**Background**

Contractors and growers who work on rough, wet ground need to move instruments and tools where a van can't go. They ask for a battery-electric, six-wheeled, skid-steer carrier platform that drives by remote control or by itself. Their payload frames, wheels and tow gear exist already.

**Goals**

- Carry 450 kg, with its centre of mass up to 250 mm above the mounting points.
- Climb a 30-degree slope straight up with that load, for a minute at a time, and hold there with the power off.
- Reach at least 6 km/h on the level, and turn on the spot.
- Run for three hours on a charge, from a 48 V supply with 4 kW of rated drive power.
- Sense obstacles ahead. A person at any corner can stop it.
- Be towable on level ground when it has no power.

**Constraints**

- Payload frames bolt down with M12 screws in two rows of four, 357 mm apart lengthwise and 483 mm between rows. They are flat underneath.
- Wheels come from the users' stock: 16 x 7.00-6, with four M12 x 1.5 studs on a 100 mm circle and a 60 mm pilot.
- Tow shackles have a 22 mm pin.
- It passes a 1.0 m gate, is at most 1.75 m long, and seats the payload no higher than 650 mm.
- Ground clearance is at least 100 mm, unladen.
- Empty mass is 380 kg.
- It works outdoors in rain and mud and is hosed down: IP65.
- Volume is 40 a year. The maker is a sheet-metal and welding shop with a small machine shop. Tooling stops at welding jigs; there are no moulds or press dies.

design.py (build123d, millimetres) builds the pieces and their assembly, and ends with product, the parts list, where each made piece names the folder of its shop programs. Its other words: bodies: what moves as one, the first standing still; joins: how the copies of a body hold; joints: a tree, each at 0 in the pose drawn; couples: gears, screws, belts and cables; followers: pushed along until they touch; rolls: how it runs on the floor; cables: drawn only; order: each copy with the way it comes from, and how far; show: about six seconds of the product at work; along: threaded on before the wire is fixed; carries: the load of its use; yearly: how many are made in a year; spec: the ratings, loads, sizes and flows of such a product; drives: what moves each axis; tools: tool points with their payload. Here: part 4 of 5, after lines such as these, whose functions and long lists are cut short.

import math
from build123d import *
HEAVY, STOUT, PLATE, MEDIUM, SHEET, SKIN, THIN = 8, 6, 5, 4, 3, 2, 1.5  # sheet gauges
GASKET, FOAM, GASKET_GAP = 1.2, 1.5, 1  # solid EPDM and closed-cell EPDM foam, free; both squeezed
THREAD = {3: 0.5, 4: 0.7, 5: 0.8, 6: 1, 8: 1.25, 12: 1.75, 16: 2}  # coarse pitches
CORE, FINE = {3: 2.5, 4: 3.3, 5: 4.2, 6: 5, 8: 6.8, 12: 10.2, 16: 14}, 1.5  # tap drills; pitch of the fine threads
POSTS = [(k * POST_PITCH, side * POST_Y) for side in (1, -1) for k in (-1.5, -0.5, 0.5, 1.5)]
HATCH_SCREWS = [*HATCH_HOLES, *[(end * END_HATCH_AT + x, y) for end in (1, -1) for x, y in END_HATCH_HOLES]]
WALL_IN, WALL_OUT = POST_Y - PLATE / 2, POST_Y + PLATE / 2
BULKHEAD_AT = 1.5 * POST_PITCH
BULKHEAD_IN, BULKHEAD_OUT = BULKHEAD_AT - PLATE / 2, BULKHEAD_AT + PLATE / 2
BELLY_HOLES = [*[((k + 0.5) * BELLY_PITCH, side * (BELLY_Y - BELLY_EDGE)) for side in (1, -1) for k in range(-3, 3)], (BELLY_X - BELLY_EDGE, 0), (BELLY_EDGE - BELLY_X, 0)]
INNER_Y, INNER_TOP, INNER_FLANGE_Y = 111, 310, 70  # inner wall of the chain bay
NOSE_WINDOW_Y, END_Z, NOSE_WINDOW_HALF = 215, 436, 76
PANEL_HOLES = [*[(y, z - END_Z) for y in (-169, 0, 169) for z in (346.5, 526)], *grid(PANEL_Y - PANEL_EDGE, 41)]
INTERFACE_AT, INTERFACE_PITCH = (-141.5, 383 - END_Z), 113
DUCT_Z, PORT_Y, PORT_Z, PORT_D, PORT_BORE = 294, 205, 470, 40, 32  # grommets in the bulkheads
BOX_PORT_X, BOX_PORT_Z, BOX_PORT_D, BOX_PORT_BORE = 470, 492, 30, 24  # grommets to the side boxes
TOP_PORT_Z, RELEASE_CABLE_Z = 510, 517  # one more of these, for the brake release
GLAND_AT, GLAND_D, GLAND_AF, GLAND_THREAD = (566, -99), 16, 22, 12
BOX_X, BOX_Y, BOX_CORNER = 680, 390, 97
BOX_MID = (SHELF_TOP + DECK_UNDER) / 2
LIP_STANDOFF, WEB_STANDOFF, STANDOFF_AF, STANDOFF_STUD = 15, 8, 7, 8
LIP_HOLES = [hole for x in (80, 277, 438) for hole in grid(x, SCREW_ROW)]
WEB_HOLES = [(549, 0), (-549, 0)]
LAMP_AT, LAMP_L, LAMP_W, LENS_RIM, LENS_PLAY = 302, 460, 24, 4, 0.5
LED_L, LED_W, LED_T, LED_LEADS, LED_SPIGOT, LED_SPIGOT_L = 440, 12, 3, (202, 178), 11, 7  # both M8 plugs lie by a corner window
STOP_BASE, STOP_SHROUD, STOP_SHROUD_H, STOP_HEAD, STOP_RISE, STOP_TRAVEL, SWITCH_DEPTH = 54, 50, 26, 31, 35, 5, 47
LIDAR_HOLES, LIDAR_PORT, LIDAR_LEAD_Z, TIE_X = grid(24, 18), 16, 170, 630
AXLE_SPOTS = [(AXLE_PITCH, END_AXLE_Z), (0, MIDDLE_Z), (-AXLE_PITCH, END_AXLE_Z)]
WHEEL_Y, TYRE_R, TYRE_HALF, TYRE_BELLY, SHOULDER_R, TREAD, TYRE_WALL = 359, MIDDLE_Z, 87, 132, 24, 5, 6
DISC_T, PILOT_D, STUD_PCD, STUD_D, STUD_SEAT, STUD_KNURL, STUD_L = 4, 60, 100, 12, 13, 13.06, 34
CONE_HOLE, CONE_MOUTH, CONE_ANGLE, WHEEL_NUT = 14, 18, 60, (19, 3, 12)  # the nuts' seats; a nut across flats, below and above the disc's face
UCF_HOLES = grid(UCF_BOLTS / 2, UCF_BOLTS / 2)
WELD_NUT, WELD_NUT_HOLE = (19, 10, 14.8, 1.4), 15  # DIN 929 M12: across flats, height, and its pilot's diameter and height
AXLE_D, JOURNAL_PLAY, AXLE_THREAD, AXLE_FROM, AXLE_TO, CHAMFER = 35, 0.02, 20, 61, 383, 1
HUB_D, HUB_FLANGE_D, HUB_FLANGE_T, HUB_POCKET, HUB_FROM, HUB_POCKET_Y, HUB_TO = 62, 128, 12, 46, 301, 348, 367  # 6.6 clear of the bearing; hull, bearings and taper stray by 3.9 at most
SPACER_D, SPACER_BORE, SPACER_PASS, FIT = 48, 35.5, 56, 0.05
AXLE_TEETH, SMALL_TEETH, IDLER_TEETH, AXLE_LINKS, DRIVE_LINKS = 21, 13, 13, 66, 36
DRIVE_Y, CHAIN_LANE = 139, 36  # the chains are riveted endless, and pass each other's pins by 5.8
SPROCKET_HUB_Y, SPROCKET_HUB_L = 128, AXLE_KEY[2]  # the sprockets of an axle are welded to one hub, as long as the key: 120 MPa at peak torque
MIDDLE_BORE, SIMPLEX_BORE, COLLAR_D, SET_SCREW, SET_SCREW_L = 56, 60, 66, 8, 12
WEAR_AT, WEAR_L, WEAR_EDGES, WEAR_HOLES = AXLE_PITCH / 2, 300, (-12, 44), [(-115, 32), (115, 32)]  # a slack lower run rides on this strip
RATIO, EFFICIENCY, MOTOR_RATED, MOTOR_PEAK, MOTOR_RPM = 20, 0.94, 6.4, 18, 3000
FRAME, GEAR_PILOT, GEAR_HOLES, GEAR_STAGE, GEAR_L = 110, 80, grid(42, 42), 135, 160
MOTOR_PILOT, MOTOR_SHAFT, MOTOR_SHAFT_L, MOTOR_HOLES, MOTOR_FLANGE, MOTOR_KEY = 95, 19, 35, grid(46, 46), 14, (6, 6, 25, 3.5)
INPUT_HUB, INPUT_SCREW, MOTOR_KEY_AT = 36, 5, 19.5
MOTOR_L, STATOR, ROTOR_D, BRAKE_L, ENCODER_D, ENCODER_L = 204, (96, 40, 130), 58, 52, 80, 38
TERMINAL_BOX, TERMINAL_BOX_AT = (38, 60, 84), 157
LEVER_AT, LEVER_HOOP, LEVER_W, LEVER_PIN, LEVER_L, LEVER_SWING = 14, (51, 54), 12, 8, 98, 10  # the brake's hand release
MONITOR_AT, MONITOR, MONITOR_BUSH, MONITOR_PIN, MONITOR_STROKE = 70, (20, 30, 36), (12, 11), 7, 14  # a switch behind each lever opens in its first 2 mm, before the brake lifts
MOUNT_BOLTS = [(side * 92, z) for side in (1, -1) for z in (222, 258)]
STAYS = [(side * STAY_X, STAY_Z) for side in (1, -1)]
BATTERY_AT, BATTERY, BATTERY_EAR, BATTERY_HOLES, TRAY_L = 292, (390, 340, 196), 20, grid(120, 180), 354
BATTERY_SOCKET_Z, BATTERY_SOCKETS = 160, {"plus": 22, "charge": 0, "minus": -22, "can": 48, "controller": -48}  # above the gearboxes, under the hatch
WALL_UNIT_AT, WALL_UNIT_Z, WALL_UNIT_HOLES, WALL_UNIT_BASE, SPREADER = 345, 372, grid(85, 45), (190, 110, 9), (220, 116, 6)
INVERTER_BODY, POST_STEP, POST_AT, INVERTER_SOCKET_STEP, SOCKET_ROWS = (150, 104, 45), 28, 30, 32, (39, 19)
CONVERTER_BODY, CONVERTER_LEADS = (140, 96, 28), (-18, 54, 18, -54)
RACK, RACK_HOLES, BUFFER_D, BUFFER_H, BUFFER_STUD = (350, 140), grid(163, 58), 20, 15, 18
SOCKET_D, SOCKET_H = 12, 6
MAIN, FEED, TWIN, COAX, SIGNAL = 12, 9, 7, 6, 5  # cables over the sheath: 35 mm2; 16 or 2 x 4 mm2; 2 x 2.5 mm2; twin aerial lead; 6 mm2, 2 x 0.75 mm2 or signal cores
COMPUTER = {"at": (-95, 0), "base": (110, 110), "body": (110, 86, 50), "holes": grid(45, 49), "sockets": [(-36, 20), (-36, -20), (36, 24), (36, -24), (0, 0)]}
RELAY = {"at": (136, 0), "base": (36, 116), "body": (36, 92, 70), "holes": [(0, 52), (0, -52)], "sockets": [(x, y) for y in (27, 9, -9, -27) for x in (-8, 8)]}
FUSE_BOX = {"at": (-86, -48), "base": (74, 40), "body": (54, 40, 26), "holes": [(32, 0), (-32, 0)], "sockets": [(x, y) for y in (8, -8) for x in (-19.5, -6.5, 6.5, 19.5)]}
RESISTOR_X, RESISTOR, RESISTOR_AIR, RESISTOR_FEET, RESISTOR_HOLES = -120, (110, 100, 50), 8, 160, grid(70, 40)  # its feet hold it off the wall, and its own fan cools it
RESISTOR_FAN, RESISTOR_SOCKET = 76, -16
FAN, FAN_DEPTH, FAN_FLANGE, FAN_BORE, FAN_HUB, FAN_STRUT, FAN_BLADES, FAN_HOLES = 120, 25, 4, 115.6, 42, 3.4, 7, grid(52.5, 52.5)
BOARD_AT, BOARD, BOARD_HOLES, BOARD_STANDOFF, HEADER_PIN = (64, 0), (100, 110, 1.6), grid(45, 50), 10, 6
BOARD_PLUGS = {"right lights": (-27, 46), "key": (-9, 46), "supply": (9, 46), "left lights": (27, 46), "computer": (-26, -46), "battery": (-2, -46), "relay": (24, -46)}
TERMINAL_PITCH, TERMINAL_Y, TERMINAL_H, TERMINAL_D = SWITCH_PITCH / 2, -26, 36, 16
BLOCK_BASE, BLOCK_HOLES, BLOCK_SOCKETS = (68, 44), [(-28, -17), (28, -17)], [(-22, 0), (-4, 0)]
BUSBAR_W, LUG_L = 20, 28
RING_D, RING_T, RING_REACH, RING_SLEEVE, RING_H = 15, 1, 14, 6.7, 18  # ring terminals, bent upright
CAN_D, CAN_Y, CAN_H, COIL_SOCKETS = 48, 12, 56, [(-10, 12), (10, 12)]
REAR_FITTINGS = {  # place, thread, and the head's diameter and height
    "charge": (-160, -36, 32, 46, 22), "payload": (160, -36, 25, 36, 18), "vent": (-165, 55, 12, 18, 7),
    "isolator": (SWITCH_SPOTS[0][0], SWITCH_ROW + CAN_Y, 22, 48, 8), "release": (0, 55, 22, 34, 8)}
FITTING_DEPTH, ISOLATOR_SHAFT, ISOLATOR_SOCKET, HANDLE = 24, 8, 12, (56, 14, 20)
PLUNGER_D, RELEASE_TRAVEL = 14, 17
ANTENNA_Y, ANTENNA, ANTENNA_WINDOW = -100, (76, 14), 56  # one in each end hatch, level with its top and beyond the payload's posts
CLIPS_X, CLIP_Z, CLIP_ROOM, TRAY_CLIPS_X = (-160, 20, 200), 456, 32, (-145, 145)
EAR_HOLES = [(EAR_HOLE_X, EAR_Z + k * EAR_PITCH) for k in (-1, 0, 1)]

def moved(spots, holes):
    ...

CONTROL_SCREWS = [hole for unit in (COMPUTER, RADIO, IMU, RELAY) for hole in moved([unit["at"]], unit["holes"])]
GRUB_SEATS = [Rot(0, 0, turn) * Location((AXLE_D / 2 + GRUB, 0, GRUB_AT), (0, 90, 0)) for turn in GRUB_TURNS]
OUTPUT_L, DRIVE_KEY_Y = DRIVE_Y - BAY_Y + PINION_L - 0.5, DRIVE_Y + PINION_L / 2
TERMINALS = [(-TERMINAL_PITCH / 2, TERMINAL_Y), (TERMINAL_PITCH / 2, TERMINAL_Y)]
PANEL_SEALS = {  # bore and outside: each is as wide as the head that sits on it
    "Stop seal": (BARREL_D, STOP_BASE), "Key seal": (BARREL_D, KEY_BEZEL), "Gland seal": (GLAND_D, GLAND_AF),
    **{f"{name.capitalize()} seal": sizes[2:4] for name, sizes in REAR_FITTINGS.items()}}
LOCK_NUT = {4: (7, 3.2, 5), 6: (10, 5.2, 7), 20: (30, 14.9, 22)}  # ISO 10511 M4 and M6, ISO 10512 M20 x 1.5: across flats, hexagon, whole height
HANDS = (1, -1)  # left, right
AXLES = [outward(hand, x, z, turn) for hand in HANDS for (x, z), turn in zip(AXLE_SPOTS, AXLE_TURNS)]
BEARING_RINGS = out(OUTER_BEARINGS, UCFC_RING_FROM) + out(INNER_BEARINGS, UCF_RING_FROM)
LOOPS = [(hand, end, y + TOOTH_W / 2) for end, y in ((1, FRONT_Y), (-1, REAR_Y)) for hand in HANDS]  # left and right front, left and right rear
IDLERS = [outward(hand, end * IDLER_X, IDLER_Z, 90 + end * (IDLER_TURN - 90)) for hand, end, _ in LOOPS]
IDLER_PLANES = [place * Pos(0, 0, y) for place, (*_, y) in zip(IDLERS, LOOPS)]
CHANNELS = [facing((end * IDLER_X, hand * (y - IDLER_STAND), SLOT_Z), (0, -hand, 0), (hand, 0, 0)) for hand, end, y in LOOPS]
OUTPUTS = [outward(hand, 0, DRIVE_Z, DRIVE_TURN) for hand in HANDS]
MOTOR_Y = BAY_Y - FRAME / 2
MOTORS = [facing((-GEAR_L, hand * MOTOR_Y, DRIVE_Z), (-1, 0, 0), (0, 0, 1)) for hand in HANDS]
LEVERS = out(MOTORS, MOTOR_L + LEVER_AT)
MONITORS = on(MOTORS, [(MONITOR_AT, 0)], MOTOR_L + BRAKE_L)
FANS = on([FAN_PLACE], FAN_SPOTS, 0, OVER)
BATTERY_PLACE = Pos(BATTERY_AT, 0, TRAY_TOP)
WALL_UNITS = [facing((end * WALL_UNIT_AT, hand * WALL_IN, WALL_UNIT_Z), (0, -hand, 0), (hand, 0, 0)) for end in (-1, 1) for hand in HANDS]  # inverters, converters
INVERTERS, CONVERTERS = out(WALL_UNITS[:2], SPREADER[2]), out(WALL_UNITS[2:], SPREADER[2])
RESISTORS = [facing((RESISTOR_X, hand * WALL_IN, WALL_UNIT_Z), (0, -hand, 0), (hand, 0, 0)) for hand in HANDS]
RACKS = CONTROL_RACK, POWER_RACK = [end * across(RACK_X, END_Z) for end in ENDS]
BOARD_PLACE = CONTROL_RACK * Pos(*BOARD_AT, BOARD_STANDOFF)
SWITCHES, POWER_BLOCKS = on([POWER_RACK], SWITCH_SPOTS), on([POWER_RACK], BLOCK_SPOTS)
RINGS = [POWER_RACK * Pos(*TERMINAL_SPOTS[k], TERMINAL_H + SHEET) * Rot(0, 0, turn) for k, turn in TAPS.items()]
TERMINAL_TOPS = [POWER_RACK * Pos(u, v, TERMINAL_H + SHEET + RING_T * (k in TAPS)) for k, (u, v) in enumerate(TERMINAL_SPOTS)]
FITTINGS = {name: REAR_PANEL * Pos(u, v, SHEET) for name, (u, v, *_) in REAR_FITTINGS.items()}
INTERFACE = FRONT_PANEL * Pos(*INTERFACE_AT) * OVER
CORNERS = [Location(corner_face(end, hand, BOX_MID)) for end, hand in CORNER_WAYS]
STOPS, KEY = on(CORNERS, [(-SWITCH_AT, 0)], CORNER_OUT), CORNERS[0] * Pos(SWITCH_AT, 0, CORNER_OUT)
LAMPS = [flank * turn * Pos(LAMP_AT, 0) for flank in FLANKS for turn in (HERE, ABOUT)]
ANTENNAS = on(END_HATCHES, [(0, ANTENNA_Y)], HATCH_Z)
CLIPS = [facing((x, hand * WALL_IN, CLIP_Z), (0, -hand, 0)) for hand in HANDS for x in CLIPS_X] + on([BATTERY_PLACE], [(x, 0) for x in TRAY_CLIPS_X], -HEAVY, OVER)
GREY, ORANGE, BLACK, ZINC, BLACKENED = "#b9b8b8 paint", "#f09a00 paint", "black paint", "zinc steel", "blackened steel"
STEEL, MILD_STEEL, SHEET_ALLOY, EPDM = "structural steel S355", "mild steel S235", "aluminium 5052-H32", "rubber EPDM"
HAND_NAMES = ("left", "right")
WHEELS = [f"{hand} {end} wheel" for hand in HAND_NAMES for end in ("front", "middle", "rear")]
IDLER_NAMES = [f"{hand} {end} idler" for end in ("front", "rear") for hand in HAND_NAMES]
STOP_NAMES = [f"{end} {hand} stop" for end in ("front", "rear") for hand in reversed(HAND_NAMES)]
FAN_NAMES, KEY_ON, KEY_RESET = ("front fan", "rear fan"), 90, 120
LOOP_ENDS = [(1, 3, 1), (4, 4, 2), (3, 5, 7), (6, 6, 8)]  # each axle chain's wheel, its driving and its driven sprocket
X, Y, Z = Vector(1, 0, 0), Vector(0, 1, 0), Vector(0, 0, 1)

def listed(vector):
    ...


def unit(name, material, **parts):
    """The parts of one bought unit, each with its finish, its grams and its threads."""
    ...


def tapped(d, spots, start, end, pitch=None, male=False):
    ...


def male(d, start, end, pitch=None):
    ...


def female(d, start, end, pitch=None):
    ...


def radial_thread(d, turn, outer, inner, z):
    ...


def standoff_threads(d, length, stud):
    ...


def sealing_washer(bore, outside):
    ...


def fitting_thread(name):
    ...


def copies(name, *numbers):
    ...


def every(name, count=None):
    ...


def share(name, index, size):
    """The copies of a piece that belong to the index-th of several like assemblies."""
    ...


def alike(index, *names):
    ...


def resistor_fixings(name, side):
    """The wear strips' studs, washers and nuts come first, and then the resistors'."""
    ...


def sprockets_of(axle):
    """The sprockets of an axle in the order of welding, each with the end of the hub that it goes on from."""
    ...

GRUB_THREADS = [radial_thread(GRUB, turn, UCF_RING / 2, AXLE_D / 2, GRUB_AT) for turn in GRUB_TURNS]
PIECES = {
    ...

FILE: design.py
    **{name: {"bought": "ISO7089 M5", "finish": ZINC} for name in ("Belly stop", "Panel stop", "Corner stop")},
    **unit("wheel nut M12 x 1.5, 60 degree cone, class 10", "steel", Wheel_nut=(BLACKENED, 19, female(STUD_D, -WHEEL_NUT[1], WHEEL_NUT[2], FINE))),
    **unit("full-height nylon-insert nut M20 x 1.5, class 10, ISO 10512", "steel", Hub_nut=(BLACKENED, 65, female(AXLE_THREAD, 0, LOCK_NUT[AXLE_THREAD][1], FINE))),
    **unit("hexagon weld nut M12, DIN 929", MILD_STEEL, Weld_nut=("steel", 17, female(12, -WELD_NUT[3], WELD_NUT[1]))),
    "Interface seal": {"bought": "NYLON M4", "finish": "grey plastic"},
    **unit("spacer washer 5.3 x 10 x 2", "stainless steel 304", Hatch_stop=("steel", 0.9)),
    **unit("thick washer DIN7349 M20, 44 x 8", "steel", Hub_washer=(BLACKENED, 74)),
    **unit("extra large washer ISO7094 M12, 44 x 4", "steel", End_washer=(ZINC, 43)),
    **unit("thick washer DIN7349 M16, 40 x 6", "steel", Pillar_washer=(ZINC, 48)),
    **unit("conical washer DIN6796 M8", "spring steel", Spring_washer=(ZINC, 3)),
    **unit("pneumatic turf tyre 16 x 7.00-6, 4 ply, tubeless", "rubber", Tyre=("#161415 rubber", 4000)),
    **unit("pressed steel rim 4.50-6, 4 coned holes on PCD 100, with valve", "steel", Rim=(ORANGE, 2000)),
    **unit("knurled wheel stud M12 x 1.5 x 34", "steel", Wheel_stud=(BLACKENED, 39, male(STUD_D, HUB_FLANGE_T - 1, STUD_L, FINE))),
    **unit("square flange ball bearing unit UCF207, triple lip seals", "cast iron and bearing steel", Bearing_housing=("dark grey paint", 1284), Bearing_ring=("bright steel", 216, *GRUB_THREADS)),
    **unit("piloted round flange ball bearing unit UCFC207, triple lip seals", "cast iron and bearing steel",
           Outer_bearing_housing=("dark grey paint", 1380), Outer_bearing_ring=("bright steel", 216, *GRUB_THREADS)),
    **unit("rotary shaft seal 35 x 52 x 7, type AS, NBR", "rubber NBR", Shaft_seal=("black rubber", 18)),
    "Circlip": {"bought": "external retaining clip DIN 471, shaft 35", "material": "spring steel", "finish": BLACKENED, "grams": 4, "flexible": True},
    "Idler circlip": {"bought": "external retaining clip DIN 471, shaft 25", "material": "spring steel", "finish": BLACKENED, "grams": 2, "flexible": True},
    **unit("parallel key DIN6885 A 10 x 8 x 100", "steel C45", Axle_key=("bright steel", 61)),
    **unit("parallel key DIN6885 A 8 x 7 x 40", "steel C45", Hub_key=("bright steel", 17)),
    **unit("parallel key DIN6885 A 10 x 8 x 63", "steel C45", Drive_key=("bright steel", 38)),
    **unit(f"weld-on plate sprocket 60-1, {AXLE_TEETH} hardened teeth, bore {SIMPLEX_BORE}", "case-hardening steel 16MnCr5", Axle_sprocket=("steel", 880)),
    **unit(f"weld-on plate sprocket 60-1, {AXLE_TEETH} hardened teeth, bore {MIDDLE_BORE}", "case-hardening steel 16MnCr5", Middle_sprocket=("steel", 910)),
    **unit(f"idler sprocket 60-1, {IDLER_TEETH} hardened teeth, with sealed double-row ball bearing 3205, bore 25", "steel C45", Idler=("steel", 390), Idler_ring=("bright steel", 58)),
    **unit(f"greased heavy roller chain 60HE-1, simplex, {AXLE_LINKS} pitches, with rivet link", "steel", Axle_chain=("grey steel", 2350)),
    **unit(f"greased heavy roller chain 60HE-1, simplex, {DRIVE_LINKS} pitches, with rivet link", "steel", Drive_chain=("grey steel", 1280)),
    **unit("right-angle bevel planetary gearbox, frame 110, 20:1, 400 N m", "aluminium and steel",
           Gearbox_case=("dark grey paint", 7000, *tapped(8, GEAR_HOLES, 0, -16),
                         *[{"male": False, "d": 8, "pitch": THREAD[8], "from": [-GEAR_L, u, v - FRAME / 2], "to": [-GEAR_STAGE, u, v - FRAME / 2]} for u, v in MOTOR_HOLES]),
           Gearbox_output=("bright steel", 2600, female(12, OUTPUT_L, OUTPUT_L - 24)),
           Gearbox_input=("bright steel", 650, radial_thread(INPUT_SCREW, 0, INPUT_HUB / 2, MOTOR_SHAFT / 2 + 3, GEAR_L - MOTOR_KEY_AT))),
    **unit("servo motor 48 V 2 kW, frame 110, 3000 rpm, with 16 N m spring brake, hand release and 1024-line encoder", "aluminium, steel and copper",
           Motor_housing=(BLACK, 2900), Motor_stator=("copper", 4300), Motor_rotor=("steel", 3400), Motor_brake=(BLACK, 2100), Brake_lever=(ZINC, 80), Motor_encoder=("black plastic", 300)),
    **unit(f"plunger limit switch M12, 2 NC with positive opening, {MONITOR_STROKE} mm stroke, 24 V", "PA6", Release_switch=("black plastic", 32, male(MONITOR_BUSH[0], 0, -MONITOR_BUSH[1], FINE)),
           Release_plunger=("steel", 9), Switch_nut=("brass", 6, female(MONITOR_BUSH[0], 0, -PLATE, FINE))),
    **unit("axial fan 120 x 120 x 25, 24 V 5 W, 135 m3/h", "PBT-GF30", Fan_frame=("black plastic", 102), Fan_rotor=("dark grey plastic", 70)),
    **unit("LiFePO4 battery pack 48 V 100 Ah with BMS, short-circuit fuse, thermistors, heater and CAN", "cased cells", Battery=("#2b3a55 paint", 45000)),
    **unit("servo inverter 48 V 150 A peak, with separate 24 V logic supply, CAN with switchable terminator, safe torque off, brake chopper, encoder and thermostat inputs, brake and fan outputs", "aluminium", Inverter=(BLACK, 1600)),
    **unit("fan-cooled braking resistor 1.5 ohm, rated for 300 W, in a louvred case on feet, with 24 V fan and thermostat", "galvanised steel", Braking_resistor=("zinc steel", 850)),
    **unit("DC-DC converter 48 V to 24 V 240 W, three outputs fused at 5 A", "aluminium", Converter_24_V=("aluminium", 950)),
    **unit("DC-DC converter 48 V to 12 V 120 W", "aluminium", Converter_12_V=("aluminium", 850)),
    **unit("fanless computer 12 V 30 W with Ethernet, and CAN with switchable terminator", "aluminium", Computer=("dark grey paint", 750)),
    **unit("remote control radio and satellite receiver for two antennas, USB 5 V 2 W", "aluminium", Radio=(BLACK, 90)),
    **unit("inertial measuring unit, USB 5 V 0.5 W", "aluminium", Inertial_unit=("#c0281e paint", 55)),
    **unit("two-channel safety relay 24 V with delayed contacts and monitored reset", "PA6", Safety_relay=("yellow plastic", 220)),
    **unit("battery isolator switch 48 V 300 A with jointed shaft and door handle, IP65", "PA6", Isolator=("black plastic", 260, *tapped(8, TERMINALS, TERMINAL_H, TERMINAL_H - 14)),
           Isolator_bezel=("#e6d820 plastic", 25, fitting_thread("isolator")), Isolator_nut=("grey plastic", 4, female(22, 0, -PLATE, FINE)), Isolator_handle=("#d2301e plastic", 40),
           Isolator_shaft=("steel", 55)),
    **unit("twist-lock pull handle for two Bowden cables, 17 mm stroke, IP65", "PA6", Release_body=("black plastic", 20, fitting_thread("release")),
           Release_nut=("grey plastic", 4, female(22, 0, -PLATE, FINE)), Release_handle=("#e6d820 plastic", 50)),
    **unit("slow fuse 160 A 80 V in covered holder", "PA6", Main_fuse=("black plastic", 170, *tapped(8, TERMINALS, TERMINAL_H, TERMINAL_H - 14))),
    **unit("sealed contactor 48 V 250 A, coil 24 V, with mirror contact", "PA6", Contactor=("black plastic", 400, *tapped(8, TERMINALS, TERMINAL_H, TERMINAL_H - 14))),
    **unit("distribution block 250 A with two keyed sockets", "PA6", Power_block=("grey plastic", 160, *tapped(8, [(TERMINAL_PITCH / 2, 0)], TERMINAL_H, TERMINAL_H - 14))),
    **unit("fuse box 80 V, 4 ways, with 60 s off-delay key relay and payload relay", "PA6", Fuse_box=("black plastic", 110)),
    **unit("precharge unit 48 V, 20 ohm, with voltage-sensing contactor output and 3 s time limit", "PA6", Precharge_unit=("black plastic", 90)),
    **unit("tubular cable lug 35 mm2, M8", "copper", Cable_lug=("tin", 22)),
    **unit("crimp ring terminal M8, 4-6 mm2, bent 90 degrees", "copper", Ring_terminal=("tin", 2.4)),
    **unit("rubber buffer mount 20 x 15 M6, two studs 18 mm", "steel and rubber", Buffer=("black rubber", 21, male(6, 0, -BUFFER_STUD), male(6, BUFFER_H, BUFFER_H + BUFFER_STUD))),
    **unit("male-female hexagon standoff M4 x 15 + 8", "stainless steel 304", Lip_standoff=("steel", 5, *standoff_threads(4, LIP_STANDOFF, STANDOFF_STUD))),
    **unit("male-female hexagon standoff M4 x 8 + 8", "stainless steel 304", Web_standoff=("steel", 3, *standoff_threads(4, WEB_STANDOFF, STANDOFF_STUD))),
    **unit("male-female hexagon standoff M3 x 10 + 6", "brass", Board_standoff=("brass", 2.2, *standoff_threads(3, BOARD_STANDOFF, 6))),
    **unit("potted white LED light bar 24 V 6 W, 440 long, self-adhesive, with through wiring", "aluminium", LED_bar=("white plastic", 40)),
    **unit("emergency stop button 22 mm with shroud, 2 NC, IP65", "PA6", Stop_body=("#e6d820 plastic", 34, male(22, -0.5, -13, FINE)), Stop_head=("#d2301e plastic", 12),
           Stop_nut=("grey plastic", 4, female(22, 0, -PLATE, FINE)), Stop_contacts=("grey plastic", 28)),
    **unit("panel key switch 22 mm, 3 positions (off, on, reset with spring return), 3 NO, IP65", "PA6", Key_switch=("black plastic", 25, male(22, -0.5, -13, FINE)), Switch_key=("black plastic", 12),
           Key_nut=("grey plastic", 4, female(22, 0, -PLATE, FINE)), Key_contacts=("grey plastic", 20)),
    **unit("360 degree lidar 12 V 6.5 W, 65 x 65 x 60, IP67", "aluminium", Lidar_base=("#e4e4e6 paint", 190, *tapped(3, LIDAR_HOLES, 0, 8)),
           Lidar_collar=("#4a4a4e paint", 35), Lidar_dome=("#1c3f9a plastic", 40)),
    **unit("lidar interface box 12 V, power and Ethernet", "aluminium", Lidar_interface=(BLACK, 120, *tapped(4, [(k * INTERFACE_PITCH / 2, 0) for k in (1, -1)], 0, 10))),
    **unit("panel charging socket M32, 48 V 30 A, with cap, IP67", "PA6", Charging_socket=("black plastic", 70, fitting_thread("charge")),
           Charging_socket_nut=("black plastic", 6, female(REAR_FITTINGS["charge"][2], 0, -PLATE, FINE))),
    **unit("panel payload socket M25, 48 V 15 A, with cap, IP67", "PA6", Payload_socket=("black plastic", 40, fitting_thread("payload")),
           Payload_socket_nut=("black plastic", 4, female(REAR_FITTINGS["payload"][2], 0, -PLATE, FINE))),
    **unit("flat satellite and radio antenna 76 x 17, self-adhesive flange, twin lead, IP67", "ASA", Antenna=("black plastic", 80)),
    **unit("membrane pressure vent M12, IP67", "PA6", Vent=("grey plastic", 6, fitting_thread("vent"))),
    **{name: sealing_washer(*sizes) for name, sizes in PANEL_SEALS.items()},
    **unit("panel nut M12 x 1.5", "brass", Fitting_nut=("brass", 6, female(REAR_FITTINGS["vent"][2], 0, -PLATE, FINE))),
    **unit("cable gland M16 x 1.5, long thread, with reducing seal for 5 mm cable, IP68", "PA6", Gland=("grey plastic", 7, male(GLAND_D, 0, -GLAND_THREAD, FINE)),
           Gland_nut=("grey plastic", 1.3, female(GLAND_D, 0, -PLATE, FINE))),
    **unit("cable tie 100 x 2.5", "PA6", Cable_tie=("grey plastic", 0.2)),
    **unit("rubber grommet, hole 40, bore 32, wall 5", "rubber", Bulkhead_grommet=("black rubber", 7)),
    **unit("rubber grommet, hole 30, bore 24, wall 5", "rubber", Box_grommet=("black rubber", 4)),
    **unit("self-adhesive cable saddle 32 x 14", "PA6", Cable_clip=("black plastic", 4)),
}

BODIES = {
    "frame": ["Deck-1"],
    **{name: [*alike(k, "Axle", "Tyre", "Rim", "Hub", "Axle key", "Hub key", "Hub washer", "Hub nut", "Circlip", "Bearing ring", "Outer bearing ring", "Axle spacer", "Sprocket hub", "Set screw"),
              *share("Wheel stud", k, 4), *share("Wheel nut", k, 4), *share("Grub screw", k, 2), *share("Grub screw", k + len(AXLES), 2), *[copy for copy, _ in sprockets_of(k)]]
       for k, name in enumerate(WHEELS, 1)},
    **{f"{hand} output": alike(k, "Gearbox output", "Drive key", "Drive sprocket", "End washer", "Sprocket bolt") for k, hand in enumerate(HAND_NAMES, 1)},
    **{f"{hand} rotor": alike(k, "Motor rotor", "Gearbox input", "Input screw") for k, hand in enumerate(HAND_NAMES, 1)},
    **{name: [f"Idler-{k}"] for k, name in enumerate(IDLER_NAMES, 1)},
    **{name: [f"Stop head-{k}"] for k, name in enumerate(STOP_NAMES, 1)},
    "key": ["Switch key-1"],
    "isolator": ["Isolator handle-1", "Isolator shaft-1"],
    "brake release": ["Release handle-1"],
    **{f"{hand} brake lever": [f"Brake lever-{k}"] for k, hand in enumerate(HAND_NAMES, 1)},
    **{f"{hand} release switch": [f"Release plunger-{k}"] for k, hand in enumerate(HAND_NAMES, 1)},
    **{name: [f"Fan rotor-{k}"] for k, name in enumerate(FAN_NAMES, 1)},
}


def spot(place, u=0, v=0, w=0):
    return (place * Pos(u, v, w)).position


def normal(place):
    return spot(place, w=1) - spot(place)


def joint(name, place, axis=(0, 1, 0), kind="hinge", **more):
    return {"name": name, "type": kind, "on": "frame", "moves": name, "at": listed(place.position), "axis": listed(axis), **more}

JOINTS = [
    *[joint(name, place * Pos(0, 0, WHEEL_Y)) for name, place in zip(WHEELS, AXLES)],
    *[joint(f"{hand} output", place * Pos(0, 0, DRIVE_Y)) for hand, place in zip(HAND_NAMES, OUTPUTS)],
    *[joint(f"{hand} rotor", place, (1, 0, 0)) for hand, place in zip(HAND_NAMES, MOTORS)],
    *[joint(name, place) for name, place in zip(IDLER_NAMES, IDLER_PLANES)],
    *[joint(name, place * Pos(0, 0, STOP_RISE), -normal(place), "slide", range=[0, STOP_TRAVEL], holds_by=alike(k, "Stop head", "Stop body")) for k, (name, place) in enumerate(zip(STOP_NAMES, STOPS), 1)],
    joint("key", KEY, -normal(KEY), range=[0, KEY_RESET], holds_by=["Switch key-1", "Key switch-1"]),
    joint("isolator", FITTINGS["isolator"], X, range=[-90, 0], holds_by=["Isolator shaft-1", "Isolator-1"]),
    joint("brake release", FITTINGS["release"], -X, "slide", range=[0, RELEASE_TRAVEL], holds_by=["Release handle-1", "Release body-1"]),
    *[joint(f"{hand} brake lever", place, -Y, range=[0, LEVER_SWING]) for hand, place in zip(HAND_NAMES, LEVERS)],
    *[joint(f"{hand} release switch", place, -X, "slide", range=[0, MONITOR_STROKE]) for hand, place in zip(HAND_NAMES, MONITORS)],
    *[joint(name, place, Z) for name, place in zip(FAN_NAMES, FANS)],
]

COUPLES = [
    *[{"follows": f"{hand} output", "drive": f"{hand} middle wheel", "between": alike(k, "Drive sprocket", "Middle sprocket"), "belt": f"Drive chain-{k}"} for k, hand in enumerate(HAND_NAMES, 1)],
    *[{"follows": f"{hand} rotor", "drive": f"{hand} output", "ratio": way * RATIO, "between": alike(k, "Gearbox input", "Gearbox output"), "unit": True} for k, (hand, way) in enumerate(zip(HAND_NAMES, HANDS), 1)],
    *[{"follows": follower, "drive": f"{HAND_NAMES[(k - 1) % 2]} middle wheel", "between": [copy, f"Axle sprocket-{driving}"], "belt": f"Axle chain-{k}", "crossed": outside}
      for k, (wheel, driving, driven) in enumerate(LOOP_ENDS, 1)
      for follower, copy, outside in ((WHEELS[wheel - 1], f"Axle sprocket-{driven}", False), (IDLER_NAMES[k - 1], f"Idler-{k}", True))],
    *[{"follows": f"{hand} brake lever", "drive": "brake release", "ratio": LEVER_SWING / RELEASE_TRAVEL, "cable": True} for hand in HAND_NAMES],
]

FOLLOWERS = [{"joint": f"{hand} release switch", "between": alike(k, "Release plunger", "Brake lever"), "toward": -1} for k, hand in enumerate(HAND_NAMES, 1)]

QUARTERS = [(1, 1, 1, 4), (2, 1, 2, 8), (3, 2, 2, 5), (4, 2, 1, 1)]  # each cheek with its bulkhead, side and corner post
NOSES = ["Front nose-1", "Rear nose-1"]
WALL_NUTS = [share("Weld nut", k, len(AXLE_SPOTS) * len(UCF_HOLES)) for k in (1, 2)]
PLATE_NUTS = [share("Weld nut", len(AXLES) + k, len(MOUNT_BOLTS)) for k in (1, 2)]
WALL_CHANNELS = [alike(k, "Front channel", "Rear channel") for k in (1, 2)]
WALL_FITTINGS = [(share("Seal carrier", k, len(AXLE_SPOTS)), share("Stay", k, len(STAYS)) + resistor_fixings("Weld stud", k), share("Weld stud", k, 2) + share("Weld stud", k + 2, 2))
                 for k in (1, 2)]  # outside, inside, in the trough
TRAY_CLIPS = every("Cable clip", len(CLIPS))[-len(TRAY_CLIPS_X):]
WELDS = [  # MIG fillet and butt welds, unbroken wherever they close the hull
    *[("Floor-1", copy) for copy in every("Inner wall", 2) + every("Bulkhead", 2)],
    *[pair for k in (1, 2) for pair in (alike(k, "Inner wall", "Side wall"), alike(k, "Shelf", "Side wall"), alike(k, "Box wall", "Shelf"), (NOSES[k - 1], f"Bulkhead-{k}"))],
    *[(bulkhead, wall) for bulkhead in every("Bulkhead", 2) for wall in every("Inner wall", 2) + every("Side wall", 2)],
    *[pair for k, end, side, post in QUARTERS for pair in (
        (f"Cheek-{k}", f"Bulkhead-{end}"), (f"Cheek-{k}", NOSES[end - 1]), (f"Cheek-{k}", f"Shelf-{side}"), (f"Cheek-{k}", f"Box wall-{side}"))],
    *[(lug, "Bulkhead-1") for lug in every("Lug", 2)],
    *[(copy, f"Side wall-{k}") for k, (outside, inside, trough) in enumerate(WALL_FITTINGS, 1) for copy in outside + inside + trough],  # the studs are shot on
    *[(channel, f"Inner wall-{k}") for k in (1, 2) for channel in WALL_CHANNELS[k - 1]],
    *[(nut, f"{name}-{k}") for name, nuts in (("Inner wall", WALL_NUTS), ("Motor plate", PLATE_NUTS)) for k in (1, 2) for nut in nuts[k - 1]],  # projection welds
    *[alike(k, "Jack bar", "Motor plate") for k in (1, 2)],
    *[(sprocket, f"Sprocket hub-{k}") for k in range(1, 7) for sprocket, _ in sprockets_of(k)],  # in a jig, with a tooth gap over the keyway
    *[(post, f"Side wall-{side}") for side in (1, 2) for post in share("Payload post", side, 4)],
    *[("Deck-1", copy) for copy in every("Side wall", 2) + every("Bulkhead", 2) + every("Cheek", 4) + every("Box wall", 2) + NOSES + every("Payload post", len(POSTS))],
    *[("Hatch-1", copy) for copy in every("Stiffener", 2)],  # spot welds
    *[("Bumper carrier-1", copy) for copy in every("Bumper arm", 2) + every("Guard lug", 2)],
    *[alike(k, "Wing brace", "Guard") for k in (1, 2)],
    *[(arm, copy) for arm in every("Hitch arm", 2) for copy in ("Hitch plate-1", "Bulkhead-2")],
    ("Hitch plate-1", "Rear nose-1"),
]
JOINS = [
    *[[*pair, "weld"] for pair in WELDS],
    *[[stud, f"Hub-{k}", "press"] for k in range(1, 7) for stud in share("Wheel stud", k, 4)],
    *[[*alike(k, "Shaft seal", "Seal carrier"), "press"] for k in range(1, 7)],
    *[[*alike(k, "Tyre", "Rim"), "press"] for k in range(1, 7)],  # the beads are held on their seats by air pressure
    ["Cable tie-1", "Bumper arm-2", "tie"],
    *[[gasket, f"Box wall-{k}", "glue"] for k in (1, 2) for gasket in share("Lens gasket", k, 2)],
    *[[*alike(k, name, "Lens gasket"), "glue"] for k in range(1, len(LAMPS) + 1) for name in ("LED bar", "Lens")],
    # Antennas, hatch skins, saddles and name plates come with adhesive tape
    *[[*alike(k, name, "End hatch"), "glue"] for k in (1, 2) for name in ("Antenna", "Hatch skin")],
    *[[*alike(k, "Hatch skin", "Antenna"), "glue"] for k in (1, 2)],
    *[[clip, "Battery tray-1", "glue"] for clip in TRAY_CLIPS],
    *[[clip, f"Side wall-{k}", "glue"] for k in (1, 2) for clip in share("Cable clip", k, len(CLIPS_X))],
    *[[*alike(k, "Name plate", "Light panel"), "glue"] for k in (1, 2)],
]

# The order of assembly

NEAR, FAR = 150, 520  # far enough to be clear of a small group, and of the hull


def put(names, *moves, **more):
    """A step; the moves lead from the place outward."""
    names = [names] if isinstance(names, str) else names
    if len(moves) == 1:
        return {"put": names, "from": listed(moves[0].normalized()), "travel": round(moves[0].length, 1)}
    return {"put": names, **({"path": [listed(move) for move in moves]} if moves else {}), **more}


def group(name, steps, *moves):
    return [{"group": name, "steps": steps}, put(f"@{name}", *moves)]


def weldment_steps():
    steps = [put("Floor-1")]
    for k, way in enumerate((Y, -Y), 1):
        steps += group(f"inner wall {k}", [put(f"Inner wall-{k}"), put(WALL_NUTS[k - 1] + WALL_CHANNELS[k - 1], way * NEAR)], way * FAR)
    for k, (way, (outside, inside, trough)) in enumerate(zip((Y, -Y), WALL_FITTINGS), 1):
        steps += group(f"side wall {k}", [put(f"Side wall-{k}"), put(outside, way * NEAR), put(inside, -way * NEAR), put(trough, Z * NEAR)], way * FAR)
    for k, way in enumerate((X, -X), 1):
        steps += [put(f"Bulkhead-{k}", way * FAR), put(share("Cheek", k, 2), way * FAR), put(NOSES[k - 1], way * FAR)]
    steps += [put(every("Lug", 2), X * FAR), *group("hitch", [put("Hitch plate-1"), put(every("Hitch arm", 2), -Z * NEAR)], -X * FAR)]
    steps += [put(every("Payload post", len(POSTS)), Z * NEAR), *[put(f"Shelf-{k}", Y * way * FAR) for k, way in enumerate(HANDS, 1)], put("Deck-1", Z * NEAR)]
    return steps + [put(f"Box wall-{k}", Y * way * FAR) for k, way in enumerate(HANDS, 1)]


def bay_steps(side, way):
    """The box grommets of one side, and the bulkhead grommets of one end; way points out of that side."""
    return [put(copies("Box grommet", 3 - side, 5 - side), -way * 90, Z * FAR), put(share("Bulkhead grommet", side, 3)[:2], X * way.Y * FAR),
            put(share("Bulkhead grommet", side, 3)[2], X * way.Y * 60, Z * (END_Z - DUCT_Z), X * way.Y * FAR)]


def strip_steps(k):
    inward, end = normal(CHANNELS[k - 1]), LOOPS[k - 1][1]
    return [put(f"Wear strip-{k}", Z * 18, -X * end * 130, Z * 172, inward * 130, Z * FAR),
            *[put(share(name, k, len(WEAR_HOLES)), Z * 210, inward * 60, Z * FAR) for name in ("Stud washer", "Stud nut")]]


def bearing_steps(k, parts, *moves):
    grubs = [put(copy, normal(BEARING_RINGS[k - 1] * seat) * NEAR) for copy, seat in zip(share("Grub screw", k, 2), GRUB_SEATS)]
    return group(f"bearing {k}", [put(parts), *grubs], *moves)


def axle_steps(k):
    """One hand holds the sprockets' hub in the bay while the other pushes the axle through it."""
    way, key = normal(AXLES[k - 1]), spot(AXLES[k - 1], 1) - spot(AXLES[k - 1])
    sprockets = [put(f"Sprocket hub-{k}"), *[put(copy, way * end * NEAR) for copy, end in sprockets_of(k)], put(f"Set screw-{k}", key * NEAR)]
    past_stays = [X * NEAR] * (k % 3 == 2)
    chain = [put(f"Axle chain-{loop}", in_place="threaded") for loop, (wheel, *_) in enumerate(LOOP_ENDS, 1) if wheel == k]
    return [
        *group(f"sprockets {k}", sprockets, Z * 190, *past_stays, -way * 60, Z * FAR),
        *chain,  # it passes round the middle axle and is riveted above the bay; the end hub, still without its axle, is then laid in the loop
        *group(f"axle {k}", [put(f"Axle-{k}"), put(f"Axle key-{k}", key * NEAR)], way * FAR),
        put(f"Axle spacer-{k}", -way * (SPROCKET_HUB_Y - AXLE_FROM + 4), Z * FAR),
        put(f"Shaft seal-{k}", way * FAR),
        *bearing_steps(k, alike(k, "Outer bearing housing", "Outer bearing ring"), way * FAR),
        put(share("Outer bearing bolt", k, 4), way * FAR),
        *bearing_steps(k + len(AXLES), alike(k, "Bearing housing", "Bearing ring"), -way * 55, Z * FAR),
        put(share("Bearing bolt", k, 4), -way * 65, Z * FAR),
        put(f"Circlip-{k}", -way * 20, Z * FAR),
        put(f"Hub key-{k}", key * 20, way * FAR),
        *group(f"hub {k}", [put(f"Hub-{k}"), put(share("Wheel stud", k, 4), -way * NEAR)], way * FAR),
        put(f"Hub washer-{k}", way * FAR), put(f"Hub nut-{k}", way * FAR)]


def chain_steps(k):
    way, end = normal(IDLERS[k - 1]), LOOPS[k - 1][1]
    idler = [put(f"Idler pillar-{k}"), put(alike(k, "Idler", "Idler ring"), way * NEAR), put(f"Idler circlip-{k}", way * NEAR)]
    return [*group(f"idler {k}", idler, Z * 130, -way * 45, Z * FAR),
            *group(f"pillar bolt {k}", [put(f"Pillar bolt-{k}"), put(f"Pillar washer-{k}", way * NEAR)], -way * 160, Z * FAR),
            put(f"Chain cover-{k}", Z * 10, -way * 50 - X * end * 30, Z * FAR)]


def fan_steps():
    nuts = [put(every("Fan nut", 2 * len(FAN_HOLES))[row::2], -Z * 7, Y * way * NEAR) for row, way in enumerate(HANDS)]
    fans = [put("Fan tray-1"), *[put(alike(k, "Fan frame", "Fan rotor"), -Z * NEAR) for k in (1, 2)], put(every("Fan screw"), Z * NEAR), *nuts]
    return [*group("fans", fans, Z * FAR), put(every("Cover screw"), Z * FAR)]


def wall_unit_steps(k, name):
    way = normal(WALL_UNITS[k - 1])
    return [put(f"Spreader-{k}", way * 90, Z * FAR), put(name, way * 90, Z * FAR), put(share("Wall unit screw", k, 4), way * 90, Z * FAR)]


def drive_steps(k, way):
    key = spot(OUTPUTS[k - 1], 1) - spot(OUTPUTS[k - 1])
    plate = [put(f"Motor plate-{k}"), put([f"Jack bar-{k}", *PLATE_NUTS[k - 1]], way * NEAR)]
    gearmotor = [put(alike(k, "Gearbox case", "Gearbox output", "Gearbox input")),
                 put(alike(k, "Motor housing", "Motor stator", "Motor rotor", "Motor brake", "Brake lever", "Motor encoder"), -X * NEAR),
                 put(share("Motor screw", k, 4), -X * FAR), put(f"Input screw-{k}", Z * NEAR),
                 put(f"Switch nut-{k}", way * NEAR), put(alike(k, "Release switch", "Release plunger"), -X * NEAR),  # the switch is screwed through its nut
                 *group(f"motor plate {k}", plate, way * NEAR), put(share("Gearbox screw", k, 4), way * NEAR), put(f"Drive key-{k}", key * 30, way * NEAR),
                 *[put(copy, way * NEAR) for copy in alike(k, "Drive sprocket", "End washer", "Sprocket bolt")], put(share("Jack screw", k, 2), Z * NEAR)]
    return [put(f"Braking resistor-{k}", -way * 70, -X * 45, Z * FAR), *[put(resistor_fixings(name, k), -way * 180, Z * FAR) for name in ("Stud washer", "Stud nut")],
            *group(f"gearmotor {k}", gearmotor, Z * 113, -way * 30, Z * FAR),  # it hangs on its jack screws until it is bolted
            put(f"Drive chain-{k}", in_place="threaded"),  # riveted beside the plate's waist, with the jack screws run right back
            put(share("Mount bolt", k, 4), -way * 85, -Z * 200),  # these come up through the floor
            put(share("Stay bolt", k, 2), -way * 50, Z * FAR),
            put(f"Drive guard-{k}", Z * FAR), put(share("Drive guard screw", k, 2), Z * FAR)]


def tray_steps():
    control = [put("Control tray-1"), put(["Computer-1", "Radio-1", "Inertial unit-1", "Safety relay-1"], X * NEAR), put(every("Unit screw")[:len(CONTROL_SCREWS)], X * NEAR),
               put(every("Board standoff", 4), X * NEAR), put("Controller board-1", X * NEAR), put(every("Board screw"), X * NEAR)]
    power = [put("Power tray-1"), put(["Isolator-1", "Main fuse-1", *every("Contactor", 2), *every("Power block", 2), "Fuse box-1", "Precharge unit-1"], -X * NEAR),
             put(every("Unit screw")[len(CONTROL_SCREWS):], -X * NEAR), put(every("Busbar", 4) + every("Cable lug", 2), -X * NEAR),
             *[put(names, -X * NEAR) for names in (every("Ring terminal", len(RINGS)), every("Spring washer", len(TERMINAL_TOPS)), every("Terminal screw"), "Isolator shaft-1")]]
    steps = []
    for k, (name, tray, way) in enumerate((("control tray", control, X), ("power tray", power, -X)), 1):
        buffers, nuts = share("Buffer", k, 4), share("Buffer nut", k, 4)
        steps += [put(buffers, way * FAR), *[put(nuts[row::2], -way * 55, Z * FAR) for row in (1, 0)], *group(name, tray, way * FAR), put(share("Tray nut", k, 4), way * FAR)]
    return steps


def light_steps(k, way):
    lip, web = len(LIP_HOLES), len(WEB_HOLES)
    light_screws = share("Light screw", k, lip) + every("Light screw")[2 * lip:][(k - 1) * web:k * web]
    on_wall = share("Lip standoff", k, lip) + share("Web standoff", k, web) + share("Lens gasket", k, 2)
    return [put(names, way * NEAR) for names in (on_wall, share("LED bar", k, 2), share("Lens", k, 2), f"Light panel-{k}", light_screws, f"Name plate-{k}")]


def corner_steps(k):
    way = normal(CORNERS[k - 1])
    steps = [put("Key panel-1" if k == 1 else f"Corner panel-{k - 1}"), put(f"Stop seal-{k}", way * NEAR),
             put(alike(k, "Stop body", "Stop head"), way * NEAR), put(f"Stop nut-{k}", -way * NEAR), put(f"Stop contacts-{k}", -way * NEAR)]
    if k == 1:
        steps += [put("Key seal-1", way * NEAR), put(["Key switch-1", "Switch key-1"], way * NEAR), put("Key nut-1", -way * NEAR), put("Key contacts-1", -way * NEAR)]
    return [put(f"Corner gasket-{k}", way * FAR), put(share("Corner stop", k, 4), way * FAR), *group(f"corner {k}", steps, way * FAR), put(share("Corner screw", k, 4), way * FAR)]


def end_steps():
    rim = len(PANEL_HOLES)
    front = [put("Front panel-1"), put("Lidar interface-1", -X * NEAR), put(every("Interface seal", 2), X * NEAR), put(every("Panel screw")[2 * rim:], X * NEAR)]
    rear = [put("Rear panel-1"), put([f"{name.capitalize()} seal-1" for name in REAR_FITTINGS], -X * NEAR),
            *[put(names, -X * NEAR) for names in (["Charging socket-1", "Payload socket-1", "Vent-1"], ["Isolator bezel-1", "Isolator handle-1"], ["Release body-1", "Release handle-1"])],
            put(["Charging socket nut-1", "Payload socket nut-1", "Fitting nut-1", "Isolator nut-1", "Release nut-1"], X * NEAR)]
    bumper = [put("Bumper carrier-1"), put(every("Bumper arm", 2) + every("Guard lug", 2), -Z * NEAR),
              *[step for k in (1, 2) for step in group(f"guard {k}", [put(f"Guard-{k}"), put(f"Wing brace-{k}", X * NEAR)], X * NEAR)],
              put(every("Guard screw"), -X * 30, -Z * NEAR)]
    bumper += [put("Lidar shim-1", Z * NEAR), put(["Lidar base-1", "Lidar collar-1", "Lidar dome-1"], Z * NEAR), put(every("Lidar screw"), -Z * NEAR)]
    steps = [*[put(copy, -Z * 30, X * FAR) for copy in ("Gland seal-1", "Gland-1")], put("Gland nut-1", Z * 40, X * 60, Z * FAR)]
    for k, (name, panel, way) in enumerate((("front panel", front, X), ("rear panel", rear, -X)), 1):
        steps += [put(f"Panel gasket-{k}", way * FAR), put(share("Panel stop", k, rim), way * FAR), *group(name, panel, way * FAR), put(share("Panel screw", k, rim), way * FAR)]
    steps += group("bumper", bumper, X * FAR)
    steps += [put(share("Bumper screw", k, 2), Y * way * 100, -Z * 50, Y * way * FAR) for k, way in enumerate(HANDS, 1)]
    steps += [put(share("Brace screw", k, len(EAR_HOLES)), Y * way * FAR) for k, way in enumerate(HANDS, 1)]
    return steps + [put("Cable tie-1", in_place="tied")]


def wheel_steps(k):  # the tyre is levered over the rim's flange
    way = normal(AXLES[k - 1])
    return [*group(f"wheel {k}", [put(f"Rim-{k}"), put(f"Tyre-{k}", way * FAR)], way * FAR), put(share("Wheel nut", k, 4), way * FAR)]


ORDER = [
    *weldment_steps(),
    *bay_steps(1, Y), *bay_steps(2, -Y), put("Box grommet-5", X * 60, Z * FAR),
    *[step for k in range(1, 5) for step in strip_steps(k)],
    *[step for k in (2, 1, 3, 5, 4, 6) for step in axle_steps(k)],  # each side's middle axle first
    *[step for k in range(1, 5) for step in chain_steps(k)],
    *fan_steps(),
    *[put(share("Cable clip", k, len(CLIPS_X)), -Y * way * 90, Z * FAR) for k, way in enumerate(HANDS, 1)],
    *[step for k, name in enumerate(("Inverter-1", "Inverter-2", "Converter 24 V-1", "Converter 12 V-1"), 1) for step in wall_unit_steps(k, name)],
    *drive_steps(1, Y), *drive_steps(2, -Y),
    *tray_steps(),
    *group("battery tray", [put("Battery tray-1"), put(TRAY_CLIPS, -Z * NEAR)], Z * FAR),
    *[put(names, Z * FAR) for names in (every("Tray screw"), "Battery-1", every("Battery screw"))],
    *light_steps(1, Y), *light_steps(2, -Y),
    *[step for k in range(1, 5) for step in corner_steps(k)],
    *end_steps(),
    *[step for k in range(1, 7) for step in wheel_steps(k)],
    *[put(names, -Z * 100) for names in ("Belly gasket-1", every("Belly stop", len(BELLY_HOLES)), "Belly cover-1", every("Belly screw"))],
    put(["Hatch gasket-1", *every("End hatch gasket", 2)], Z * NEAR),
    put(every("Hatch stop", len(HATCH_SCREWS)), Z * NEAR),
    *group("hatch", [put("Hatch-1"), put(every("Stiffener", 2), -Z * NEAR)], Z * NEAR),
    *[step for k in (1, 2) for step in group(f"end hatch {k}", [put(f"End hatch-{k}"), put(f"Hatch skin-{k}", Z * NEAR), put(f"Antenna-{k}", -Z * NEAR)], Z * NEAR)],
    put(every("Edge strip", 2), Z * NEAR),
    put(every("Hatch screw") + every("Strip screw") + every("Payload screw"), Z * NEAR),
]

# The harness

BEND, BOWDEN_BEND = 3.25, 10  # radius of a cable's bends, in diameters
RED, DARK, PALE, AMBER, YELLOW = "red rubber", "black rubber", "grey rubber", "orange rubber", "yellow rubber"
SLOTS = {  # where each cable lies in a bulkhead's side grommet: outward, upward
    "low": (-7, -6), "wall": (7, -6), "light": (-8, 5), "stop": (0, 9), "key": (8, 5), "safe": (0, -11), "reset": (2, 0),  # at the front
    "minus": (-2, -5), "plus": (-2, 5), "feed": (8, -5), "coil": (8, 5), "ignition": (-11, 0)}  # at the rear
RELAY_SOCKETS = {"right stops": 0, "coils": 1, "right inverter": 2, "left stops": 3, "reset": 4, "supply": 5, "board": 6, "left inverter": 7}
FUSE_SOCKETS = {"left converter": 0, "right converter": 1, "payload relay": 2, "key": 3, "payload": 4, "return": 5, "payload feed": 6, "supply": 7}
LANE_Y, LANE_STEP, LEAD_OUT = WALL_IN - 9, 7.5, 24  # the lanes through the saddles; straight length behind a socket
LANES = {"wall": 1.5, "safe": 0.5, "feed": -0.5, "logic": -1.5}
BOX_LANES = {"light": (-6.5, 0, 305), "stop": (0, 0, 285), "key": (6.5, 0, 268), "reset": (0, -7, 268)}  # place in the side box's grommet, and where the cable turns inside
PHASE_Z, LOOP_X, LOOP_Y, DROP_X = 465, -490, 145, -235  # the leads of brake and encoder loop aft, with slack for the chain's adjustment
CROSS_X, FAN_LEAD_Y, FAN_LEAD_Z, UNDER_TRAY_Z = LOOP_X - LEAD_OUT, 95, 295, 303
SLACK_X, SLACK_Y, SLACK_Z = 660, 80, 523  # each aerial lead has a loop, so that its hatch lifts far enough to be unplugged


def cable(d, finish, *corners, bend=BEND, ends=("frame", "frame")):
    """A cable along straight runs, with an arc at each corner; ends names the bodies that it joins."""
    corners = [Vector(corner) for corner in corners]
    ways = [(b - a).normalized() for a, b in zip(corners, corners[1:])]
    through = [(corners[0], ways[0])]
    for corner, before, after in zip(corners[1:], ways, ways[1:]):
        half = math.radians(before.get_angle(after)) / 2
        reach, crown = bend * d * math.tan(half), bend * d * (1 / math.cos(half) - 1)
        through += [(corner - before * reach, before), (corner + (after - before).normalized() * crown, (before + after).normalized()), (corner + after * reach, after)]
    bodies = [ends[0], *["frame"] * (len(through) - 1), ends[1]]
    return {"d": d, "finish": finish, "through": [[body, listed(point), listed(way)] for body, (point, way) in zip(bodies, (*through, (corners[-1], ways[-1])))]}


def hop(a, b, level):
    """The corners of a run between two points of an end bay, which lies this far off the tray."""
    x = math.copysign(CONTROL_RACK.position.X + level, a.X)
    return [Vector(x, a.Y, a.Z), Vector(x, b.Y, b.Z)]


def link(d, finish, a, b, level):
    return cable(d, finish, a, *hop(a, b, level), b)


def via(end, hand, slot, inside=0):
    """A point in a bulkhead's side grommet, or so far inside the hull."""
    return Vector(end * (BULKHEAD_IN - inside), hand * (PORT_Y + SLOTS[slot][0]), PORT_Z + SLOTS[slot][1])


def through_port(d, finish, start, level, end, hand, slot, *onward):
    """A cable from a socket of an end bay into the hull."""
    return cable(d, finish, start, *hop(start, via(end, hand, slot), level), *onward)


def socket_of(rack, box, k):
    return spot(rack, *moved([box["at"]], box["sockets"])[k], box["body"][2] + SOCKET_H)


def plug(name):
    return spot(BOARD_PLACE, *BOARD_PLUGS[name], BOARD[2] + HEADER_PIN)


def block_socket(block, k):
    return spot(POWER_BLOCKS[block], *BLOCK_SOCKETS[k], TERMINAL_H - 4)


def coil_socket(contactor, k):
    return spot(SWITCHES[2 + contactor], *COIL_SOCKETS[k], CAN_H + SOCKET_H)


def inverter_post(side, x):
    return spot(INVERTERS[side], HANDS[side] * x * POST_STEP, INVERTER_BODY[1] / 2 + 10, POST_AT)


def inverter_socket(side, end, tier, row=0):
    return spot(INVERTERS[side], HANDS[side] * end * (INVERTER_BODY[0] / 2 + SOCKET_H), tier * INVERTER_SOCKET_STEP, SOCKET_ROWS[row])


def resistor_socket(side, row):
    return spot(RESISTORS[side], -HANDS[side] * (RESISTOR[0] / 2 + SOCKET_H), RESISTOR_SOCKET, SPREADER[2] + SOCKET_ROWS[row])


def monitor_socket(side, way):
    return spot(MONITORS[side], w=MONITOR[2] - SOCKET_D) + Y * way * (MONITOR[1] / 2 + SOCKET_H)


def converter_post(side, k):
    return spot(CONVERTERS[side], HANDS[side] * CONVERTER_LEADS[k], CONVERTER_BODY[1] / 2 + 10, POST_AT - 8)


def battery_socket(name):
    return spot(BATTERY_PLACE, -BATTERY[0] / 2 - SOCKET_H, BATTERY_SOCKETS[name], BATTERY_SOCKET_Z)


def ring_end(k):
    return spot(RINGS[k], RING_REACH, 0, RING_H)


def fitting_end(name):
    return spot(FITTINGS[name], w=-FITTING_DEPTH)


def interface_socket(u):
    return spot(INTERFACE, u, 0, 22 + SOCKET_H)


def behind(switch, dz=0):
    """The last corner before a contact block, and its terminal."""
    return [spot(switch, w=-SWITCH_DEPTH - lead) + Z * dz for lead in (LEAD_OUT, 0)]


def at_height(point, z):
    return Vector(point.X, point.Y, z)


def at_width(point, y):
    return Vector(point.X, math.copysign(y, point.Y), point.Z)


def at_length(point, x):
    return Vector(x, point.Y, point.Z)


def lane(x, hand, name):
    return Vector(x, hand * LANE_Y, CLIP_Z + LANES[name] * LANE_STEP)


def into_box(hand, slot):
    shift, rise, turn = BOX_LANES[slot]
    entry = Vector(BOX_PORT_X + shift, via(1, hand, slot).Y, BOX_PORT_Z + rise)
    return [via(1, hand, slot, 8), entry, at_width(entry, turn)]


def along_wall(hand):
    """The upper lane, from the front grommet to the rear one."""
    return [via(1, hand, "wall", 30), lane(430, hand, "wall"), lane(-450, hand, "wall"), via(-1, hand, "coil", 22)]


def led_lead(hand, x):
    end = Vector(x, hand * (BOX_Y + GASKET_GAP - LED_SPIGOT_L), BOX_MID)
    return [end - Y * hand * 1.5 * LEAD_OUT, end]


def aerial_loop(k):
    """The last corners of an aerial lead, under its hatch."""
    end = spot(ANTENNAS[k], 0, ANTENNA[0] / 2 + SOCKET_H, -(ANTENNA[1] + CHAMFER) / 2)
    return [Vector(math.copysign(SLACK_X, end.X), SLACK_Y, SLACK_Z), Vector(end.X, SLACK_Y, end.Z), end]


def battery_lead(finish, name, y, lug):
    """Aft between the motors' terminal boxes, and down to the duct."""
    start, z, end = battery_socket(name), DUCT_Z + 3, spot(lug, 0, -LUG_L, 6)
    beside = [at_height(end, z)] if name == "plus" else []
    return cable(MAIN, finish, start, at_length(start, LOOP_X), (LOOP_X, y, z), (end.X, y, z), *beside, end)


def release_cable(side, hand):
    start, end = spot(LEVERS[side], LEVER_L, 0, STOUT / 2), spot(FITTINGS["release"], w=-FITTING_DEPTH - FIT) + Y * hand * 3
    port = Vector(-BULKHEAD_AT, end.Y, RELEASE_CABLE_Z)
    return cable(SIGNAL, DARK, start, start - X * 60, port + X * 30, port - X * 55, end + X * 35, end, bend=BOWDEN_BEND, ends=(f"{HAND_NAMES[side]} brake lever", "brake release"))


def fan_cable(side, hand):
    """Down behind the fans' tray, and forward under the inner wall's flange."""
    start, end = inverter_socket(side, -1, -1, 1), at_height(FANS[1 - side].position, FAN_LEAD_Z) + Y * hand * FAN / 2
    turn = Vector(CROSS_X, hand * (INNER_FLANGE_Y - 3 * SIGNAL), start.Z)
    return cable(SIGNAL, DARK, start, at_length(start, CROSS_X), turn, at_height(turn, end.Z), at_length(at_width(end, FAN_LEAD_Y), LOOP_X + 30), at_width(end, FAN_LEAD_Y), end)


def monitor_cable(side, hand):
    """The stop loop, from a rear button to its side's release switch."""
    port, end = Vector(-BOX_PORT_X, hand * BOX_LANES["stop"][2], BOX_PORT_Z), monitor_socket(side, hand)
    return cable(SIGNAL, YELLOW, *reversed(behind(STOPS[3 - side], 10)), port, at_width(port, LOOP_Y), end + Y * hand * LEAD_OUT, end)


def side_cables(side, hand, levels):
    """All that one side's inverter, motor, resistor, fan, converter and lights are wired with."""
    leads = []
    for block, (slot, finish, post) in enumerate((("minus", DARK, -2), ("plus", RED, -1))):
        end = inverter_post(side, post)
        leads.append(through_port(FEED, finish, block_socket(block, side), levels[slot], -1, hand, slot, at_height(end, via(-1, hand, slot).Z), end))
    for post in (0, 1, 2):
        start = inverter_post(side, post)
        leads.append(cable(FEED, AMBER, start, at_height(start, PHASE_Z), at_width(at_height(start, PHASE_Z), MOTOR_Y + TERMINAL_BOX[1] / 2)))
    for tail, d, tier in ((MOTOR_L + BRAKE_L, FRAME - 14, -1), (MOTOR_L + BRAKE_L + ENCODER_L, ENCODER_D, 0)):  # brake, encoder
        start, end = spot(MOTORS[side], w=tail - 14) + Y * hand * (d / 2 + SOCKET_H), inverter_socket(side, -1, tier)
        turn = at_width(start, LOOP_Y)
        leads.append(cable(SIGNAL, PALE, start, turn, *[at_height(turn, end.Z)] * -tier, at_width(at_length(end, LOOP_X), LOOP_Y), at_length(end, LOOP_X), end))
    feed, supply = converter_post(side, 0), converter_post(side, 1)
    consumer = socket_of(CONTROL_RACK, COMPUTER, 0) if side else plug("supply")
    for row, (d, finish) in enumerate(((TWIN, AMBER), (SIGNAL, PALE))):  # the resistor's element; its fan and thermostat
        start, end = inverter_socket(side, 1, -1, row), resistor_socket(side, row)
        leads.append(cable(d, finish, start, start + X * LEAD_OUT, end - X * LEAD_OUT, end))
    safe = inverter_socket(side, 1, 1)
    drop, upper = at_length(safe, DROP_X), lane(DROP_X, hand, "safe")
    return leads + [
        through_port(SIGNAL, YELLOW, socket_of(CONTROL_RACK, RELAY, RELAY_SOCKETS[f"{HAND_NAMES[side]} inverter"]), levels["safe"], 1, hand, "safe", via(1, hand, "safe", 30),
                     lane(430, hand, "safe"), upper, at_height(drop, upper.Z), drop, safe),
        through_port(TWIN, DARK, socket_of(POWER_RACK, FUSE_BOX, FUSE_SOCKETS[f"{HAND_NAMES[side]} converter"]), levels["feed"], -1, hand, "feed", via(-1, hand, "feed", 22),
                     lane(-450, hand, "feed"), lane(235, hand, "feed"), at_height(feed, upper.Z), feed),
        through_port(TWIN if side else SIGNAL, DARK, consumer, levels["low"], 1, hand, "low", via(1, hand, "low", 60), at_height(supply, via(1, hand, "low").Z), supply),
        through_port(SIGNAL, PALE, plug(f"{HAND_NAMES[side]} lights"), levels["light"], 1, hand, "light", *into_box(hand, "light"), *led_lead(hand, LAMP_AT + LED_LEADS[0])),
        cable(SIGNAL, PALE, *reversed(led_lead(hand, LAMP_AT + LED_LEADS[1])), *led_lead(hand, -LAMP_AT - LED_LEADS[0])),
        through_port(SIGNAL, YELLOW, socket_of(CONTROL_RACK, RELAY, RELAY_SOCKETS[f"{HAND_NAMES[side]} stops"]), levels["stop"], 1, hand, "stop", *into_box(hand, "stop"), *behind(STOPS[1 - side], 10)),
        cable(SIGNAL, YELLOW, *reversed(behind(STOPS[1 - side], -10)), *behind(STOPS[3 - side], -10)),
        monitor_cable(side, hand), fan_cable(side, hand), release_cable(side, hand)]

def crossing_cables():
    """CAN and the logic supply reach the left inverter, and cross to the right one; the stop loop crosses between the release switches."""
    bus, first = battery_socket("can"), inverter_socket(0, 1, 0)
    source, logic = converter_post(0, 3), inverter_socket(0, 1, 1, 1)
    drop, lower = at_length(first, DROP_X + 30), lane(DROP_X + 55, 1, "logic")
    left, right = [monitor_socket(side, -hand) for side, hand in enumerate(HANDS)]
    links = [(PALE, *[inverter_socket(side, -1, 1) for side in (0, 1)]), (DARK, *[inverter_socket(side, -1, 0, 1) for side in (0, 1)])]
    return [cable(SIGNAL, PALE, bus, at_length(bus, drop.X), at_height(drop, bus.Z), drop, first),
            cable(SIGNAL, DARK, source, at_height(source, lower.Z + 3), at_length(lower, 235), lower, at_height(logic + X * LEAD_OUT, lower.Z), logic + X * LEAD_OUT, logic),
            cable(SIGNAL, YELLOW, left, left - Y * 12, (left + right) / 2 - Z * 22, right + Y * 12, right),
            *[cable(SIGNAL, finish, a, at_length(a, CROSS_X), at_length(b, CROSS_X), b) for finish, a, b in links]]


def ignition_cable(level):
    """From the key's second contact, along the right side box, to the fuse box."""
    port, inside = Vector(-BOX_PORT_X, -BOX_LANES["key"][2], BOX_PORT_Z - 7), via(-1, -1, "ignition", 20)
    return through_port(SIGNAL, PALE, socket_of(POWER_RACK, FUSE_BOX, FUSE_SOCKETS["key"]), level, -1, -1, "ignition", inside, at_width(port, -inside.Y), port, *behind(KEY, -10))
